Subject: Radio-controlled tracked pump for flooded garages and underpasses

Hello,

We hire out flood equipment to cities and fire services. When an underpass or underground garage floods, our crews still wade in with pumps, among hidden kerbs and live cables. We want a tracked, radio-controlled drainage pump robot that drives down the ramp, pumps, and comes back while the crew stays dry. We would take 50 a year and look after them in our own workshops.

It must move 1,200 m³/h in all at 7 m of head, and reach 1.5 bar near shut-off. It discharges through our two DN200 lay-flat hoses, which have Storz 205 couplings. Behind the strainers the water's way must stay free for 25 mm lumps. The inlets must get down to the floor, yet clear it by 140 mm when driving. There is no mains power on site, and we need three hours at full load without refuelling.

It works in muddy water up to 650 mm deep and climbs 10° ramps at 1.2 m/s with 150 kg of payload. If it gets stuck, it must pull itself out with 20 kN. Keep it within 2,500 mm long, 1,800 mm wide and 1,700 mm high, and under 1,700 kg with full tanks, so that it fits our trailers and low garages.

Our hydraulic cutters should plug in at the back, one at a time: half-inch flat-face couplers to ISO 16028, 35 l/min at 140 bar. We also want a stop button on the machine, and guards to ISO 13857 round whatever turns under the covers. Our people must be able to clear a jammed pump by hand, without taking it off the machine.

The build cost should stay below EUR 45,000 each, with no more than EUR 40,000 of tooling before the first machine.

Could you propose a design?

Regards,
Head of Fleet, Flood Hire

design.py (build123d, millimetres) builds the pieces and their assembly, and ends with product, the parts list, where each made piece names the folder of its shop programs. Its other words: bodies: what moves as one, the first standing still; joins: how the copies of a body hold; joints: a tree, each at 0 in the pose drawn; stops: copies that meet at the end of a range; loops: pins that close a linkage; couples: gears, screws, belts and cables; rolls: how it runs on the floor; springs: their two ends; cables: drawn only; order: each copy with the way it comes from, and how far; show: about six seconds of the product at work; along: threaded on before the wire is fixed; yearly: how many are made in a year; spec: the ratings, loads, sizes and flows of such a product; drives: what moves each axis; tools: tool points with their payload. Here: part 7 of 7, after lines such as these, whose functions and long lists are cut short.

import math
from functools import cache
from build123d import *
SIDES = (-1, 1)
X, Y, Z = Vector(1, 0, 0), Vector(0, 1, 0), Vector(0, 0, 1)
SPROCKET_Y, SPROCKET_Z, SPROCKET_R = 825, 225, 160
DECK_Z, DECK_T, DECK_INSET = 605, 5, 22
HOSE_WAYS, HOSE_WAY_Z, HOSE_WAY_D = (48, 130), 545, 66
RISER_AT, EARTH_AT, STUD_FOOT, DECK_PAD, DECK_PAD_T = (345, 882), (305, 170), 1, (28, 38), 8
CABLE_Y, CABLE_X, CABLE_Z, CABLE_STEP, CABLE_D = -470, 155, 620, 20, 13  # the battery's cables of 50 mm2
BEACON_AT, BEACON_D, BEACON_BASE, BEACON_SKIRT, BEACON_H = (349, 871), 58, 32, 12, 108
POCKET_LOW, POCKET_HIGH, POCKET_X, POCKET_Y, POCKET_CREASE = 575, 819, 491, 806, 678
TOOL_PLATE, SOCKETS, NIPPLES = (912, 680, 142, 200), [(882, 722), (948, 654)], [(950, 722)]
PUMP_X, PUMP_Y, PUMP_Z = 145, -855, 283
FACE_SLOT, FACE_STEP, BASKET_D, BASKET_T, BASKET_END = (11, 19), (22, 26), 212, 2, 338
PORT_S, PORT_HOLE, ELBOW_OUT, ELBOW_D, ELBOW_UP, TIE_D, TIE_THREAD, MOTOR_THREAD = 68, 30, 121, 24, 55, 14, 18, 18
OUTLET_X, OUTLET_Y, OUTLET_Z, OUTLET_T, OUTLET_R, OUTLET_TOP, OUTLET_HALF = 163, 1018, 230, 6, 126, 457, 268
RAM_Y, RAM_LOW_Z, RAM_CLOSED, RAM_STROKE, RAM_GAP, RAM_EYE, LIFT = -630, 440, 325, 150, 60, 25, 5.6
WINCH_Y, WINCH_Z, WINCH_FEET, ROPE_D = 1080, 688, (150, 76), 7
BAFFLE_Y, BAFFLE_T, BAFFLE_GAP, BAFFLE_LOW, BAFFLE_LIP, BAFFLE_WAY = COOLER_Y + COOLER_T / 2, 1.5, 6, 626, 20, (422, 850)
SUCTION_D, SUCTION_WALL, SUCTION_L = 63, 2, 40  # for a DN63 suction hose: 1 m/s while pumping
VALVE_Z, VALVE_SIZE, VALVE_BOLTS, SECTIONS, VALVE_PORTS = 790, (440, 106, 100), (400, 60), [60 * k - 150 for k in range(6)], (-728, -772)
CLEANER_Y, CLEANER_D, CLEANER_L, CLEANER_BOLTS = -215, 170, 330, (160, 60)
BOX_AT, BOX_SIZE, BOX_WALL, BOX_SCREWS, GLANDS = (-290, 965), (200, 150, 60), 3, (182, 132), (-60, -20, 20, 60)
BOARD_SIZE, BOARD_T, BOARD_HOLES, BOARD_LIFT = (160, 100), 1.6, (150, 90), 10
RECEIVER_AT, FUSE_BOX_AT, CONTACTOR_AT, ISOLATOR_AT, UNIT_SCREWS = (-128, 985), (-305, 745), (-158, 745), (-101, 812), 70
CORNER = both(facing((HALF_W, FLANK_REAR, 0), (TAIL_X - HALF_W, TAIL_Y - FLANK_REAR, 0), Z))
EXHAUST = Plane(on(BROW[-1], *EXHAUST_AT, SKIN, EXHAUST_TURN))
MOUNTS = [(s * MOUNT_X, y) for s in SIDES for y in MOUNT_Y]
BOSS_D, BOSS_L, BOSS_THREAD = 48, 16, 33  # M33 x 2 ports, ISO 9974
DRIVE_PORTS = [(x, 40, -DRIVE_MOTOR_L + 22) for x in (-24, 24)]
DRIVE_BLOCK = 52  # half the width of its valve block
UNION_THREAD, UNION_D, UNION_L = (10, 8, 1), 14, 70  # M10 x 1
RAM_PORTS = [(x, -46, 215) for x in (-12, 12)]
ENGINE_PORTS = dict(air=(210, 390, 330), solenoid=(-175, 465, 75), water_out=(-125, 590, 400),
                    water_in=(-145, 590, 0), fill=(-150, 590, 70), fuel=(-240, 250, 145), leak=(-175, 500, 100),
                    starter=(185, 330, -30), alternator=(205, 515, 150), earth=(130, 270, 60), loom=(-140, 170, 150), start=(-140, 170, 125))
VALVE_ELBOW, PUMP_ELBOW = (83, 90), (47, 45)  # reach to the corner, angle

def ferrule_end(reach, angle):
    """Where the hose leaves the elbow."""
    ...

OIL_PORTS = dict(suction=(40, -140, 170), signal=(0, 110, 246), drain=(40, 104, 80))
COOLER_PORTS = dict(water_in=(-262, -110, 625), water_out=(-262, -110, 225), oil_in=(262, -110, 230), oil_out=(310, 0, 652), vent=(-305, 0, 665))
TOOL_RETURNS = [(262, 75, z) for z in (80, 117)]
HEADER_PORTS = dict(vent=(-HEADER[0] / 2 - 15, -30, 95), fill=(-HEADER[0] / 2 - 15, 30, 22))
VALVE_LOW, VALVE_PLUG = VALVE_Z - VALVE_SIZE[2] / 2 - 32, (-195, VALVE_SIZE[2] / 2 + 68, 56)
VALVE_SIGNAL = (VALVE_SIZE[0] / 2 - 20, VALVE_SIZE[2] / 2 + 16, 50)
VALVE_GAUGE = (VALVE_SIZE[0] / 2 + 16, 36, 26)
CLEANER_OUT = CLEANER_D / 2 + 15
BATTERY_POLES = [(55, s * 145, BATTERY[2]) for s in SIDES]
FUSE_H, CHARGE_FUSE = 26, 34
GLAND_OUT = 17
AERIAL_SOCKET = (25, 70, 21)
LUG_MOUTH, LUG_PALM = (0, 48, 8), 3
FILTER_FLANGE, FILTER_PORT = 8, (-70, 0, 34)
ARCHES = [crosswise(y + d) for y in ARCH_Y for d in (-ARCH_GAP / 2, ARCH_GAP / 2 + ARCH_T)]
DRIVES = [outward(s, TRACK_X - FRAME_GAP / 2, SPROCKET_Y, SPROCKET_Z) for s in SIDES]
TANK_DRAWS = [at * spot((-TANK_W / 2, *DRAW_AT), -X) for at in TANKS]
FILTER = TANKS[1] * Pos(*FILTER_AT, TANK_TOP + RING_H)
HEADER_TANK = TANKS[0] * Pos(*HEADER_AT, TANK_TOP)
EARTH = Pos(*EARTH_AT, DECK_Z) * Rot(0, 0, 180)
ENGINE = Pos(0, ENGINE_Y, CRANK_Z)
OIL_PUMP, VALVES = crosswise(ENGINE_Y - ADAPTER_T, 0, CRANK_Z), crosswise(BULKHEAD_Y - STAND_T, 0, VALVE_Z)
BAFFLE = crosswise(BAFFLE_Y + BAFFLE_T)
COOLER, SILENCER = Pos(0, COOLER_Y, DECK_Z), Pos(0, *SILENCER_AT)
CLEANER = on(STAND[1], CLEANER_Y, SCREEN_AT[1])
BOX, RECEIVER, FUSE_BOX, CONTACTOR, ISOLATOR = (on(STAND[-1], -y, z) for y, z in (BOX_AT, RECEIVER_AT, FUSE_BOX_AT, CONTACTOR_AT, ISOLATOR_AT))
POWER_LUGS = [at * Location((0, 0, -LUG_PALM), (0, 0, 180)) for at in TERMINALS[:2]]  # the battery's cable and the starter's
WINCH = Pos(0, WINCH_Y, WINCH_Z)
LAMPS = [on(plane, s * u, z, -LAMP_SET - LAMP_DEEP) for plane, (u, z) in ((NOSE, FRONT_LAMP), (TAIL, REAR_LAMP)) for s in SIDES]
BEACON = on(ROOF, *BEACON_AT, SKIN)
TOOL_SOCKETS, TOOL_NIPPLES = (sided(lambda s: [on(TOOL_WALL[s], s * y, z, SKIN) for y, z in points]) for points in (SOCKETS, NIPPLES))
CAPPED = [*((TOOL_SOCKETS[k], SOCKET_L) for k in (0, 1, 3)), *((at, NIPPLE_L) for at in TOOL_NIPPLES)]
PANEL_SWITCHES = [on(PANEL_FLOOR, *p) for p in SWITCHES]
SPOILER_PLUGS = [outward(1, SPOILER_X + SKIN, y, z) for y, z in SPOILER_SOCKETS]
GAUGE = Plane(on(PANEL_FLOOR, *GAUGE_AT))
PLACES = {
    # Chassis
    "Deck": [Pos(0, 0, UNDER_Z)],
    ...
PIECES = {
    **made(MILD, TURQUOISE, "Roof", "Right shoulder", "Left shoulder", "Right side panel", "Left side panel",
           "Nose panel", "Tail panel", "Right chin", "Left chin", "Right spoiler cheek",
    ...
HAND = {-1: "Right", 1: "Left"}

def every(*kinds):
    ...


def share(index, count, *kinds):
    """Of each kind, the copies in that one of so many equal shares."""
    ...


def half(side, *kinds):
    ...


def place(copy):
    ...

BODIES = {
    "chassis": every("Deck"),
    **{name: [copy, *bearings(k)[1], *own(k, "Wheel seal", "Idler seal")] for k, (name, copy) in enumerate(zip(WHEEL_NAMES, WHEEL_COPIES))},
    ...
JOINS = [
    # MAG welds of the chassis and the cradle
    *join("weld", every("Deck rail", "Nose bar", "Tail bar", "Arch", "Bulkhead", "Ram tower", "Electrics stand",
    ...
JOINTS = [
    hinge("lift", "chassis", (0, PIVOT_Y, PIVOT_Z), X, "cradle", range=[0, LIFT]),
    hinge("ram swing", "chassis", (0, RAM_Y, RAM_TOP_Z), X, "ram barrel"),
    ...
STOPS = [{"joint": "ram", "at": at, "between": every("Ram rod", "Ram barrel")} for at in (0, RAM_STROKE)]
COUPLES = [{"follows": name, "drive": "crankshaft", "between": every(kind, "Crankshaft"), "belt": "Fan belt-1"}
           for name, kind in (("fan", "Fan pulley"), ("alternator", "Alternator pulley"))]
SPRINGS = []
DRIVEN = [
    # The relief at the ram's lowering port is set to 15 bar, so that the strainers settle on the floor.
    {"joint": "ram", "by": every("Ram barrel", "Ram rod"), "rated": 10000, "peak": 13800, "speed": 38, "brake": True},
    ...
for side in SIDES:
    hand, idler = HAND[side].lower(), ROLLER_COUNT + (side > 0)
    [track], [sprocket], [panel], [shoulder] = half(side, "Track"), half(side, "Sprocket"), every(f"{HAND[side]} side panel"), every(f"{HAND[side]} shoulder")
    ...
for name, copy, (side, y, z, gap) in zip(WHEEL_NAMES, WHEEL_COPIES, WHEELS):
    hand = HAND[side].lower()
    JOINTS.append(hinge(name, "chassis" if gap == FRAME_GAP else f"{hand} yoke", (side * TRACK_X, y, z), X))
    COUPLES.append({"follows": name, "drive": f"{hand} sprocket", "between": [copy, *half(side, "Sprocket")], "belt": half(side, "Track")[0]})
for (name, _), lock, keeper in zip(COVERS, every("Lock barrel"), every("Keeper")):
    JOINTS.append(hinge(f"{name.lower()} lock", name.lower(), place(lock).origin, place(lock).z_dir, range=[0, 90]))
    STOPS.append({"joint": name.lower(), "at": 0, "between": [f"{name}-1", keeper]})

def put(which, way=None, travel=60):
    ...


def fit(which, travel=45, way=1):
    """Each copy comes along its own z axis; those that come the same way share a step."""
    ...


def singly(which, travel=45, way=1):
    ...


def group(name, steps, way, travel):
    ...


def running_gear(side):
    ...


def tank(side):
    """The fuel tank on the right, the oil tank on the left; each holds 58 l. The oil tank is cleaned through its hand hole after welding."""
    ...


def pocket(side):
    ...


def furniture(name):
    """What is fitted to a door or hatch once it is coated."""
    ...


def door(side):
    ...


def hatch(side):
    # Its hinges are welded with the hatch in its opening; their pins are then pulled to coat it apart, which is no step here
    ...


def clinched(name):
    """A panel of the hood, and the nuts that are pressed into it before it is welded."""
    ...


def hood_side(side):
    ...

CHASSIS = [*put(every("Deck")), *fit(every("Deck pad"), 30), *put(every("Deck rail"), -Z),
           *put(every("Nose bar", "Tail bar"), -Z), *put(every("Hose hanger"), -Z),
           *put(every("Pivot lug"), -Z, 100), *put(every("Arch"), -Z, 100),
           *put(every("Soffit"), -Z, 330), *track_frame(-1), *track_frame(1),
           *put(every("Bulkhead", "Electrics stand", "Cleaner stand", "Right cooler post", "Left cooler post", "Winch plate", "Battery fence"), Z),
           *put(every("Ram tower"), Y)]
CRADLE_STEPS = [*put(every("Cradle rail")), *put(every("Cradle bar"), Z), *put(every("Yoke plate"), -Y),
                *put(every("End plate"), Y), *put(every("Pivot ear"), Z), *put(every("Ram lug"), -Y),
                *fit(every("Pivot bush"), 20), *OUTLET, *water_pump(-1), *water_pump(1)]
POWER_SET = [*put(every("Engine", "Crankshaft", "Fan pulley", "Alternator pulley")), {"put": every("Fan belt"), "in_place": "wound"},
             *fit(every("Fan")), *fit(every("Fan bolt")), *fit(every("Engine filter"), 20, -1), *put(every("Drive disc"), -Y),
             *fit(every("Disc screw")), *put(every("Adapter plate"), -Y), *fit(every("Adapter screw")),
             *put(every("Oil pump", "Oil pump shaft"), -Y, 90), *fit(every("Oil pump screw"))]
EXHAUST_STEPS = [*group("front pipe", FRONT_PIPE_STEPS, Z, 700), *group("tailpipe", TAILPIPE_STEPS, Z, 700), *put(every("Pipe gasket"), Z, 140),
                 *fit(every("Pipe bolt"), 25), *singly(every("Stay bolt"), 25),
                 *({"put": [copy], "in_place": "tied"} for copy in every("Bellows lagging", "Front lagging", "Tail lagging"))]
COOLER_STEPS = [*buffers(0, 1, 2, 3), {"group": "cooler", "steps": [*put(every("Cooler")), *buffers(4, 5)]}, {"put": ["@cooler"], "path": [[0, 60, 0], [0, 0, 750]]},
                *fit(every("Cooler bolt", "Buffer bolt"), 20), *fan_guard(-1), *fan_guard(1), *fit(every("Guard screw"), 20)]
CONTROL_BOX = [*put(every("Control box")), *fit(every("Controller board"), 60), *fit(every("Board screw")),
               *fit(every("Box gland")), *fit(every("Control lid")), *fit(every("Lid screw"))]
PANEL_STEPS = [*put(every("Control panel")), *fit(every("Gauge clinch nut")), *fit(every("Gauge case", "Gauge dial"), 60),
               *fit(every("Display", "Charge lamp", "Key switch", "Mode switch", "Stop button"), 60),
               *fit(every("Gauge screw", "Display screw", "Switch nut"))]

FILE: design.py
HOOD = [*clinched("Roof"), *put(every("Roof bar"), -Z), *group("tail", clinched("Tail panel"), Y, 60),
        *group("nose", clinched("Nose panel"), -Y, 60), *fit(every("Lamp bracket"), 60, -1),
        *put(every("Right spoiler cheek", "Left spoiler cheek"), Z, 200), *hood_side(-1), *hood_side(1),
        *put(every("Right chin", "Left chin"), -Z), *fit(every("Keeper"), 30, -1), *hatch(-1), *hatch(1),
        *furniture("Right hatch"), *furniture("Left hatch"), *[step for k in range(len(LAMPS))
                for step in fit(share(k, len(LAMPS), "Lamp body", "Lamp lens"), 60)],
        *fit(every("Beacon base", "Beacon lens")), *fit(every("Lamp screw"), 25), *fit(every("Beacon socket", "Antenna", "Level trim")),
        *fit(every("Socket nut"), 20), *door(-1), *door(1),
        *fit(every("Lock cam"), 25, -1)]
ORDER = [
    *CHASSIS, *[step for k in range(len(ARCHES)) for step in fit(share(k, len(ARCHES), "Arch grommet"), 30, (-1) ** k)],
    *fit(every("Deck grommet", "Wax screw", "Tail screw", "Cable cleat", "Earth lug"), 30), *fit(every("Cleat screw", "Earth bolt")),
    *group("cradle", CRADLE_STEPS, -Z, 520), *put(every("Ram barrel", "Ram rod"), Z, 400),
    *put(share(0, 2, "Ram spacer"), -Y, 100), *put(share(1, 2, "Ram spacer"), Z, 100),
    *fit(every("Pivot pin", "Ram pin"), 105), *singly(every("Pin washer", "Pin nut")),
    *put(every("Valve bank"), -Y), *fit(every("Valve bolt")), *put(every("Silencer"), Z), *fit(every("Silencer bolt")), *singly(every("Silencer nut")),
    *put(every("Battery"), Z, 250), *put(every("Battery strap"), Z, 250), *fit(every("Strap bolt", "Battery fuse")), *group("control box", CONTROL_BOX, -X, 60),
    *fit(every("Receiver", "Fuse box", "Stop contactor", "Isolator", "Air cleaner")), *fit(every("Stand screw", "Cleaner bolt")),
    *fit(every("Feed bar", "Stop bar")), *fit(every("Power lug")), *fit(every("Terminal nut")), *fit(every("Stud cap")),
    *[step for k in range(len(MOUNTS)) for step in put(share(k, len(MOUNTS), "Mount lower plate", "Mount rubber", "Mount upper plate"), Z)],
    *fit(share(0, 2, "Mount nut")),
    *group("power set", POWER_SET, Z, 700), *fit(share(1, 2, "Mount nut"), 30), *singly(every("Valve elbow", "Pump elbow"), 20),
    *EXHAUST_STEPS, *COOLER_STEPS, *tank(-1), *tank(1), *fit(every("Tank bolt")),
    *group("baffle", [*put(every("Air baffle")), *put(every("Baffle seal"), -Y)], Y, 60), *fit(every("Baffle screw")),
    *put(every("Baffle grommet"), Y, 30), *group("hood", HOOD, Z, 900),
    *pocket(-1), *pocket(1), *singly(every("Hood bolt"), 110), *running_gear(-1), *running_gear(1), *fit(every("Dust cap"), 20),
    *group("control panel", PANEL_STEPS, CORNER[1].z_dir, 90), *fit(every("Panel screw")),
    *group("rear grille", [*put(every("Rear grille")), *put(every("Grille rib"), -Y)], Y, 40),
    *group("exhaust", [*put(every("Exhaust flange")), *put(every("Exhaust stub"), EXHAUST.z_dir)], EXHAUST.z_dir, 40),
    *fit(every("Front grille", "Bonnet lid")), *fit(every("Cover screw")), *put(every("Winch", "Winch drum"), Y, 140),
    {"put": every("Winch rope"), "in_place": "wound"}, *fit(every("Winch bolt")),
    *[step for s in SIDES for step in group(f"{HAND[s]} track cover", [*put(every(f"{HAND[s]} track cover")), *fit(half(s, "Track lid nut"), 10)], X * s, 45)],
    *fit(every("Post screw", "Pad screw")), *fit(every("Hub lid", "Idler lid")), *fit(every("Track lid screw")),
]

# ---------------------------------------------------------------- Hoses and cables

HOSE, WIRE, LIVE = "#1c1c1e rubber", "black plastic", "red plastic"


def run(d, finish, *path, sweep=5, ends_on="chassis", last=1, straight=(0, 0)):
    """Straight between the points of its path, each corner rounded by up to `sweep` diameters; its last points may lie on a moving body.
    A half in `last` is a bend that flexes: it starts on the chassis and ends on that body."""
    path = [Vector(p) for p in path]
    legs = [b - a for a, b in zip(path, path[1:])]
    ways = [leg.normalized() for leg in legs]
    turns = [0, *(math.tan(math.radians(a.get_angle(b)) / 2) for a, b in zip(ways, ways[1:])), 0]
    room = [leg.length - straight[0] * (k == 0) - straight[1] * (k == len(legs) - 1) for k, leg in enumerate(legs)]
    through = [["chassis", path[0], ways[0]]]
    for k in range(1, len(legs)):
        cut = turns[k] * min(sweep * d, *(room[j] / max(turns[j] + turns[j + 1], 0.01) for j in (k - 1, k)))
        first, second = (ends_on if k + share >= len(path) - last else "chassis" for share in (0, 0.5))
        through += [[first, path[k] - ways[k - 1] * cut, ways[k - 1]], [second, path[k] + ways[k] * cut, ways[k]]]
    through.append([ends_on, path[-1], ways[-1]])
    kept = [a for a, b in zip(through, through[1:]) if (a[1] - b[1]).length > 2] + through[-1:]
    return {"d": d, "finish": finish, "through": [[body, list(at), list(way)] for body, at, way in kept]}


def hose(d, radius, *path, **more):
    """A pressure hose: bends of that radius, and a straight at each end for the ferrule."""
    return run(d, HOSE, *path, sweep=radius / d, straight=(max(1.5 * d, 40),) * 2, **more)


def port(at, point, way, lead):
    """The end of a hose at a point of a unit, and the corner that far out from it."""
    return [(at * Pos(Vector(point) + Vector(way) * k)).position for k in (0, lead)]


def valve(k, row, z):
    """Down from a work port. The sections, from the right: right track, left pump, lift, tools, right pump, left track."""
    return [(SECTIONS[k], VALVE_PORTS[row], VALVE_LOW), (SECTIONS[k], VALVE_PORTS[row], z)]


def ferrule(copy, size, lead):
    return port(place(copy).location * ferrule_end(*size), (0, 0, 0), Z, lead)


def elbow(x, lead):
    return port(Pos(x, PUMP_Y + PORT_S, PUMP_Z), Z * ELBOW_UP, Z, lead)[::-1]


def engine(name, way, lead):
    return port(ENGINE, ENGINE_PORTS[name], way, lead)


def tank_return(side, way, lead, rise=30):
    """Into a port of the return fitting, which opens straight into the tank."""
    return port(Pos(place(half(side, "Return fitting")[0]).origin), Vector(way).normalized() * 24 + Z * rise, way, lead)[::-1]


def cooler(name, way, lead):
    return port(COOLER, COOLER_PORTS[name], way, lead)


def baffle_way(x, z):
    """Forward through the baffle's grommet, that far off its middle."""
    return [(BAFFLE_WAY[0] + x, BAFFLE.position.Y + y, BAFFLE_WAY[1] + z) for y in (70, -70)]


def cleated(x, lane):
    """On the deck, in that way of the cleats that cross it."""
    return x, CABLE_Y + lane * CABLE_STEP, CABLE_Z


def coupler(at, lead):
    return port(at, Z * -26, -Z, lead)


def drain_tee(side, ahead):
    """Under the stem of a drain coupler."""
    return side * (POCKET_X - 17), SOCKETS[1][0] - ahead, SOCKETS[1][1] - 11 + ahead / 2


def fuse(k, lead):
    """Down from the fuse box, from the outlet of that number."""
    return port(FUSE_BOX, (72 - 16 * k, -50, 20), -Y, lead)


def harness(k, *path, d=6, finish=WIRE):
    """From the fuse box along the deck's right side to behind the cooler, and on from there."""
    x, z = -366 - 9.5 * k, DECK_Z + 9
    return run(d, finish, *fuse(k, 45), (x, FUSE_BOX_AT[0] + 150, z), (x, 790 + 9 * k, z), *path)


def gland(k, lead):
    """From the board's terminal out through that gland."""
    return port(BOX, (GLANDS[k], -BOARD_SIZE[1] / 2, GLAND_OUT), -Y, (BOX_SIZE[1] - BOARD_SIZE[1]) / 2 + 25 + lead)


INNER_PORT, OUTER_PORT = PUMP_X - ELBOW_OUT, PUMP_X + ELBOW_OUT
MAIN_LEAD = (ferrule("Pump elbow-1", PUMP_ELBOW, 0)[0] - ferrule("Valve elbow-1", VALVE_ELBOW, 0)[0]).X / math.cos(math.radians(PUMP_ELBOW[1]))
# Pressure hose is compact spiral hose to ISO 18752. Its least bend radius: DN6 50, DN10 65, DN16 100, DN25 150
FLEXING_R, TRAVEL_R = 130, 150
MOTOR_HOSES = [  # section, row, first corner's height; the corners between; the motor's elbow and its lead
    ((1, 1, 585), [(105, -890, 445), (230, -895, 375), (650, -390, 425), (135, -540, 475)], (OUTER_PORT, 180)),
    ((1, 0, 585), [(20, -695, 505), (70, -585, 455), (535, -45, 580), (280, -765, 510)], (INNER_PORT, 150)),
    ((4, 0, 530), [(-55, -710, 470), (-95, -555, 455), (-560, -210, 545), (-260, -795, 510)], (-INNER_PORT, 145)),
    ((4, 1, 520), [(-120, -850, 470), (-250, -905, 360), (-620, -395, 425), (-155, -535, 465)], (-OUTER_PORT, 190))]
LANES, LANE_Z = (HOSE_WAYS[1] + 13, HOSE_WAYS[1] - 13), HOSE_WAY_Z - 7
TRAVEL_HOSES = [(585, [(LANES[0] + 3, -600, 495), (LANES[0], -485, LANE_Z), (LANES[0], 460, LANE_Z), (180, 545, 500)], 175),
                (390, [(LANES[1], -515, LANE_Z), (LANES[1], 445, LANE_Z), (155, 600, 510)], 170)]
MOTOR_DRAINS = {-1: ([(-65, -485, HOSE_WAY_Z), (-70, -515, 535), (-155, -840, 635)], 40),
                1: ([(65, -485, HOSE_WAY_Z), (75, -510, 535), (130, -835, 630)], 40)}
HOSES = [
    # Water pump motors, DN16: hoses that cross under the nose, in loops that take up the lift. Their spiral wrap is drawn smooth
    # The loops keep well inside the tracks, and are as wide as the hose's bend radius asks
    *(hose(26, FLEXING_R, *valve(*start), *corners, *elbow(*end), ends_on="cradle", last=3.5) for start, corners, end in MOTOR_HOSES),
    # Travel drives, DN16
    *(hose(24, TRAVEL_R, *valve(5 * (s > 0), row, z), *((s * x, y, up) for x, y, up in corners),
           *port(at, DRIVE_PORTS[row if s > 0 else 1 - row], Y, lead)[::-1])
      for s, at in zip(SIDES, DRIVES) for row, (z, corners, lead) in enumerate(TRAVEL_HOSES)),
    # Case drains of the travel drives and the pump motors: they meet at the tools' drain couplers, and go to the tank apart from the return oil
    *(run(10, HOSE, *port(at, (s * DRIVE_BLOCK, 0, DRIVE_PORTS[0][2]), X * s, SOCKETS[1][0] - SPROCKET_Y - DRIVE_BLOCK), drain_tee(s, 0))
      for s, at in zip(SIDES, DRIVES)),
    *(run(10, HOSE, drain_tee(s, 8), (s * 473, 930, 520), (s * 450, 815, 507), (s * 150, 790, 507), (s * 65, 560, HOSE_WAY_Z),
          *corners, *port(place(half(s, "Drain union")[0]).location, Z * UNION_L, Z, lead)[::-1], ends_on="cradle", last=3)
      for s, (corners, lead) in MOTOR_DRAINS.items()),
    # Lift ram
    *(run(13, HOSE, *valve(2, row, 640), *port(PLACES["Ram barrel"][0], RAM_PORTS[1 - row], -Y, 56 + 40 * row)[::-1], ends_on="ram barrel")
      for row in range(2)),
    # Tool couplers: pressure, return through the cooler, and drain
    *(hose(18, 90, *valve(3, row, z), (HOSE_WAYS[0], -620, z), (HOSE_WAYS[0], -250, z), (s * HOSE_WAYS[0], 100, HOSE_WAY_Z),
           (s * HOSE_WAYS[0], 620, HOSE_WAY_Z), (s * 110, 850, 488), (s * RISER_AT[0], RISER_AT[1], 488), *coupler(TOOL_SOCKETS[2 * (s > 0)], 122)[::-1])
      for s, row, z in ((-1, 0, HOSE_WAY_Z + 10), (1, 1, HOSE_WAY_Z - 10))),
    *(hose(18, 90, *coupler(at, 80), *port(COOLER, p, Y, 200)[::-1]) for at, p in zip(TOOL_NIPPLES, TOOL_RETURNS)),
    run(12, HOSE, *coupler(TOOL_SOCKETS[3], 130), *baffle_way(14, -8), (435, 530, 1000), *tank_return(1, -X, 60, 16)),
    run(12, HOSE, *coupler(TOOL_SOCKETS[1], 160), (-307, 800, 655), (300, 800, 655), *baffle_way(-14, -8), (410, 530, 1000), *tank_return(1, -X, 85, 42)),
    # Oil tank, pump, valves, cooler and filter; the gauge. The suction hose is moulded to its bends
    run(SUCTION_D + 13, HOSE, *port(TANK_DRAWS[1], Z * (SUCTION_L - 1), Z, 194), (242, -10, 755), *port(OIL_PUMP, OIL_PORTS["suction"], X, 202)[::-1], sweep=3),
    hose(36, 290, *ferrule("Pump elbow-1", PUMP_ELBOW, MAIN_LEAD), ferrule("Valve elbow-1", VALVE_ELBOW, 0)[0]),
    hose(36, 300, *ferrule("Valve elbow-2", VALVE_ELBOW, 110), (345, -370, 835), (345, 220, 835), *cooler("oil_in", -Y, 130)[::-1]),
    run(36, HOSE, *cooler("oil_out", X, 70), *port(FILTER, FILTER_PORT, -X, 70)[::-1]),
    run(6, HOSE, *port(VALVES, VALVE_GAUGE, X, 150), (385, -480, 850), (385, 400, 850), *baffle_way(0, 16)[::-1], *port(GAUGE.location, Z * -46, -Z, 70)[::-1]),
    # The load-sense line from the valves to the piston pump's regulator, and that pump's case drain
    run(8, HOSE, *port(VALVES, VALVE_SIGNAL, Y, 45), (345, -744, 901), (345, -520, 901), *port(OIL_PUMP, OIL_PORTS["signal"], Z, 70)[::-1]),
    run(19, HOSE, *port(OIL_PUMP, OIL_PORTS["drain"], Y, 190), (330, -130, 1230), (520, 100, 1254), *tank_return(1, -Y, 100)),
    # Air, coolant and fuel
    run(50, HOSE, *port(CLEANER, (CLEANER_L / 2 + 30, 0, CLEANER_OUT), X, 170), *engine("air", X, 125)[::-1]),
    run(32, HOSE, *engine("water_out", -X, 137), cooler("water_in", -Y, 0)[0]),
    run(32, HOSE, *engine("water_in", -X, 117), cooler("water_out", -Y, 0)[0]),
    run(10, HOSE, *cooler("vent", -X, 95), *port(HEADER_TANK, HEADER_PORTS["vent"], -X, 65)[::-1]),
    run(19, HOSE, *port(HEADER_TANK, HEADER_PORTS["fill"], -X, 135), *engine("fill", -X, 180)[::-1]),
    run(14, HOSE, *port(TANK_DRAWS[0], Z * (BOSS_L + 40), Z, 45), *engine("fuel", -X, 110)[::-1]),
    run(10, HOSE, *engine("leak", -X, 220), *tank_return(-1, X, 100)),
]

# Supply: battery 12 V 100 Ah and alternator 90 A. Battery minus goes to the engine and to the fuse box, where every load's return core ends;
# a strap bonds the engine to a bolt of its own in the deck, which is left bright under the lug. All that the 300 A fuse alone protects is 50 mm2.
#   Charging, 125 A, 25 mm2: alternator - its own terminal fuse - battery, so that neither the isolator nor the main fuse can part the two.
#   Starter rail, 300 A: battery - terminal fuse - isolator - starter, and by the feed bar the stop contactor and the fuse box's first feed.
#   Keyed rail, 20 A, on that feed: key switch - relays for lamps (9 A), beacon, display, receiver, the controller's logic and the engine's governor.
#   Stop rail, 200 A: stop contactor - stop bar - the fuse box's second feed. The stop button's two contacts and the receiver's stop contact lie in series with its coil.
#     It alone feeds the winch (fuse 150 A - reversing contactor - motor, 110 A), the valve drivers (fuse 15 A, 9 A at most, on plug
#     contacts of 23 A) and, by a lead of its own from the fuse box, the fuel solenoid (fuse 7.5 A, 5 A).
#     Without it the winch's load brake holds, the engine and its fan stop, the travel brakes close and the ram's load valve holds.
#   Start lead, from the fuse box to the plug of the engine's loom, three cores: stop rail - fuse 30 A - start relay, which the key or the radio closes -
#     the starter's solenoid (terminal 50, 4 mm2); keyed rail - fuse 7.5 A - governor (15, 1.5 mm2); keyed rail - charge lamp - alternator (D+, 1.5 mm2).
#   Controller, by the valve loom: six fused high-side switches, one a section (tracks, water pumps, lift, tools), and 12 low-side drivers of 1.5 A
#     with each section's current read back; receiver, fuse box, display and engine by CAN; analogue inputs for the two tank senders.
#     A load-dump suppressor clamps each of its two feeds at 32 V, and a zener keeps each high-side gate within 12 V of its source.
#   The leads to the hood's lamps, beacon, antenna and panel part at sealed plugs, which are drawn as cable
POLES = [port(PLACES["Battery fuse"][0], Z * FUSE_H, Z, 55), port(PLACES["Battery"][0], BATTERY_POLES[1], Z, 55)]
WIRES = [
    run(CABLE_D, LIVE, *POLES[0], (500, CABLE_Y, 876), cleated(500, 0), cleated(-450, 0), (-450, -100, 640), *port(POWER_LUGS[0], LUG_MOUTH, Y, 80)[::-1]),
    run(CABLE_D, WIRE, *POLES[1], (430, 100, 890), *engine("earth", X, 150)[::-1]),
    run(CABLE_D, LIVE, *port(POWER_LUGS[1], LUG_MOUTH, Y, 70), (-480, -160, 690), cleated(-480, -1), cleated(CABLE_X + 60, -1),
        (CABLE_X + 75, CABLE_Y + 40, 700), (CABLE_X, -390, CABLE_Z), (CABLE_X, 100, CABLE_Z), (175, 250, 690), *engine("starter", Y, 90)[::-1]),
    run(CABLE_D, WIRE, *port(PLACES["Battery"][0], Vector(BATTERY_POLES[1]) - Z * 10 + X * 9, X, 80), (592, -180, 700), cleated(580, 1), cleated(-420, 1),
        (-420, -450, 735), *port(FUSE_BOX, (90, -10, 21), X, 55)[::-1]),
    run(CABLE_D, "tinned copper", *port(ENGINE * Pos(0, 0, -30), ENGINE_PORTS["earth"], X, EARTH_AT[0] - ENGINE_PORTS["earth"][0]),
        *port(EARTH, LUG_MOUTH, Y, 90)[::-1]),
    run(5, WIRE, *port(CONTACTOR, (0, -45, 10), -Y, 25), *fuse(9, 34)[::-1]),
    run(10, LIVE, *port(PLACES["Battery fuse"][0], (-CHARGE_FUSE, -17, FUSE_H / 2), -Y, 50), (337, -437, 770), (337, 200, 770), (290, 240, 900),
        *engine("alternator", -Y, 70)[::-1]),
    run(5, WIRE, *port(FUSE_BOX, (-55, 50, 34), Y, 40), (-420, -200, 850), (-420, 0, 860), (-300, 130, 860), *engine("solenoid", -X, 60)[::-1]),
    run(9, WIRE, *gland(1, 20)[:1], *port(FUSE_BOX, (GLANDS[1] + FUSE_BOX_AT[0] - BOX_AT[0], 50, GLAND_OUT), Y, 20)[:1]),
    run(9, WIRE, *gland(3, 50), (-370, -470, 820), (-370, -750, 900), *port(VALVES, VALVE_PLUG, -X, 90)[::-1]),
    run(9, WIRE, *gland(2, 40), (-400, -250, 845), (-400, -20, 905), *engine("loom", -X, 110)[::-1]),
    run(7, WIRE, *gland(0, 42), *port(RECEIVER, (0, -74, 21), -Y, 35)[::-1]),
    run(7, WIRE, *port(RECEIVER, (32, -55, 34), -Y, 70), *port(FUSE_BOX, (-80, 50, 32), Y, 55)[::-1]),
    *(run(6, WIRE, *fuse(k, 45), (-420 - 10 * k, -520, 640), *path, *port(LAMPS[k], (0, 28, 0), -Z, 40)[::-1])
      for k, path in enumerate(([(-440, -640, 800)], [(-400, -660, 615), (-330, -660, 615), (-330, -850, 640), (330, -850, 640), (420, -820, 800)]))),
    harness(2, (-363, 830, 1090), *port(LAMPS[3], (0, 28, 0), -Z, 40)[::-1]),
    harness(3, (340, 817, 614), (363, 830, 1090), *port(LAMPS[2], (0, 28, 0), -Z, 40)[::-1]),
    harness(4, (310, 826, 614), (310, 850, 1200), *port(SPOILER_PLUGS[0], Z * -16, -Z, 60)[::-1]),
    *(harness(5 + k, (445 + 10 * k, 835 + 9 * k, 640), (445 + 10 * k, 780, 900), *port(at, Z * -depth, -Z, 40)[::-1])
      for k, (at, depth) in enumerate(((PANEL_SWITCHES[3], 40), (PANEL_SWITCHES[1], 30)))),
    *(run(4, WIRE, *port(a, Z * -30, -Z, 25), *port(b, Z * -30, -Z, 25)[::-1])
      for a, b in ((PANEL_SWITCHES[1], PANEL_SWITCHES[0]), (PANEL_SWITCHES[1], PANEL_SWITCHES[2]), (PANEL_SWITCHES[2], PLACES["Display"][0]))),
    *(harness(7 + k, (135 + 25 * k, 853 + 9 * k, 614), *port(WINCH, (135 + 25 * k, -52, 0), -Y, 40)[::-1], d=10, finish=finish)
      for k, finish in enumerate((LIVE, WIRE))),
    # The senders' leads leave the engine's loom and keep to the tanks and the cooler's shroud, far from the exhaust
    *(run(5, WIRE, *port(ENGINE * Pos(0, 15 * s, -30), ENGINE_PORTS["loom"], -X, 300 + 4 * s), (-440 - 4 * s, 220, 1000), (-440 - 4 * s, 240, 1270), *path,
          *port(at, Z * 18, Z, 50)[::-1])
      for s, at, path in zip(SIDES, PLACES["Level sender"], ([(-436, 450, 1270)], [(-444, 600, 1295), (440, 600, 1295), (460, 400, 1295)]))),
    # The start lead; the antenna's coaxial lead, which follows the harness under the baffle
    run(9, WIRE, *port(FUSE_BOX, (20, 50, 34), Y, 35), (-440, -290, 830), (-440, -50, 870), *engine("start", -X, 110)[::-1]),
    run(5, WIRE, *port(RECEIVER, AERIAL_SOCKET, Y, 40), (-370, -45, 1095), (-370, -45, 620), (-399, 80, 620), (-399, 755, 617), (-399, 822, 621), (280, 822, 621),
        (295, 870, 1200), *port(SPOILER_PLUGS[1], Z * -16, -Z, 60)[::-1]),
    # The dust caps' straps; the beacon's lead, outside the spoiler; the eye at the end of the winch rope
    *(run(4, "#f47a20 plastic", *[(at * Pos(0, -y, z)).position for y, z in ((19, length - 2), (46, length + 2), (46, 3), (13, 7))], sweep=8)
      for at, length in CAPPED),
    run(7, WIRE, *port(BEACON, (BEACON_D / 2 - 3, 0, 14), X, 35), (475, 876, 1440), *port(SPOILER_PLUGS[0], Z * 46, Z, 45)[::-1], sweep=8),
    run(ROPE_D, "zinc steel", *port(WINCH, (30, 0, -51), Y, 60), (-45, 1140, 630), (-100, 1205, 640), (-125, 1144, 628), (-30, 1146, 626), sweep=8),
]

product = {
    "name": "Tracked drainage pump robot",
    "yearly": 50,
    "pieces": PIECES,
    "bodies": BODIES,
    "joins": JOINS,
    "joints": JOINTS,
    "stops": STOPS,
    "loops": [{"between": ["ram rod", "cradle"], "at": [0, RAM_Y, RAM_LOW_Z], "axis": [1, 0, 0]}],
    "couples": COUPLES,
    "springs": SPRINGS,
    "drives": DRIVEN,
    "tools": [{"on": "Deck-1", "at": [0, 0, DECK_Z], "payload_kg": 150}],  # the payload is carried anywhere on the chassis
    "cables": HOSES + WIRES,
    "order": ORDER,
    "rolls": {"along": [0, -1, 0], "wheels": [["right sprocket", "Sprocket-1"], ["left sprocket", "Sprocket-2"]]},  # it rolls on the tracks that these drive
    "show": [{"light": True, "move": {"crankshaft": 720}, "seconds": 0.5},
             {"move": {"roll": 1200, "winch drum": 180, "crankshaft": 2880}, "seconds": 2},
             {"move": {"ram": RAM_STROKE, "crankshaft": 3960}, "seconds": 1},
             {"move": {"left impeller": 1440, "right impeller": 1440, "crankshaft": 5760}, "seconds": 1.7, "steady": True},
             {"move": {"ram": 0, "crankshaft": 6840}, "seconds": 1}],
    "spec": {"size": [1590, 2110, None], "grams": 1400000, "volts": 12, "hot": {"Engine-1": 95},  # the block is water-cooled
             "loads": [{"on": "Winch-1", "newtons": 20000, "way": [0, 1, 0], "at": [0, WINCH_Y, WINCH_Z - 30]},
                       *({"on": copy, "newtons": 4900, "way": [0, 1, 0]} for copy in every("Storz coupling")),
                       *({"on": copy, "newtons": 2200, "way": [0, 0, 1]} for copy in every("Strainer ring"))],  # one strainer lands alone
             "flows": [{"of": "water", "bar": 1.5, "in": [s * PUMP_X, PUMP_Y + BASKET_END - 10, PUMP_Z + 70],
                        "out": [s * OUTLET_X, OUTLET_Y + 50, OUTLET_Z], "bore": 25} for s in SIDES]},
}
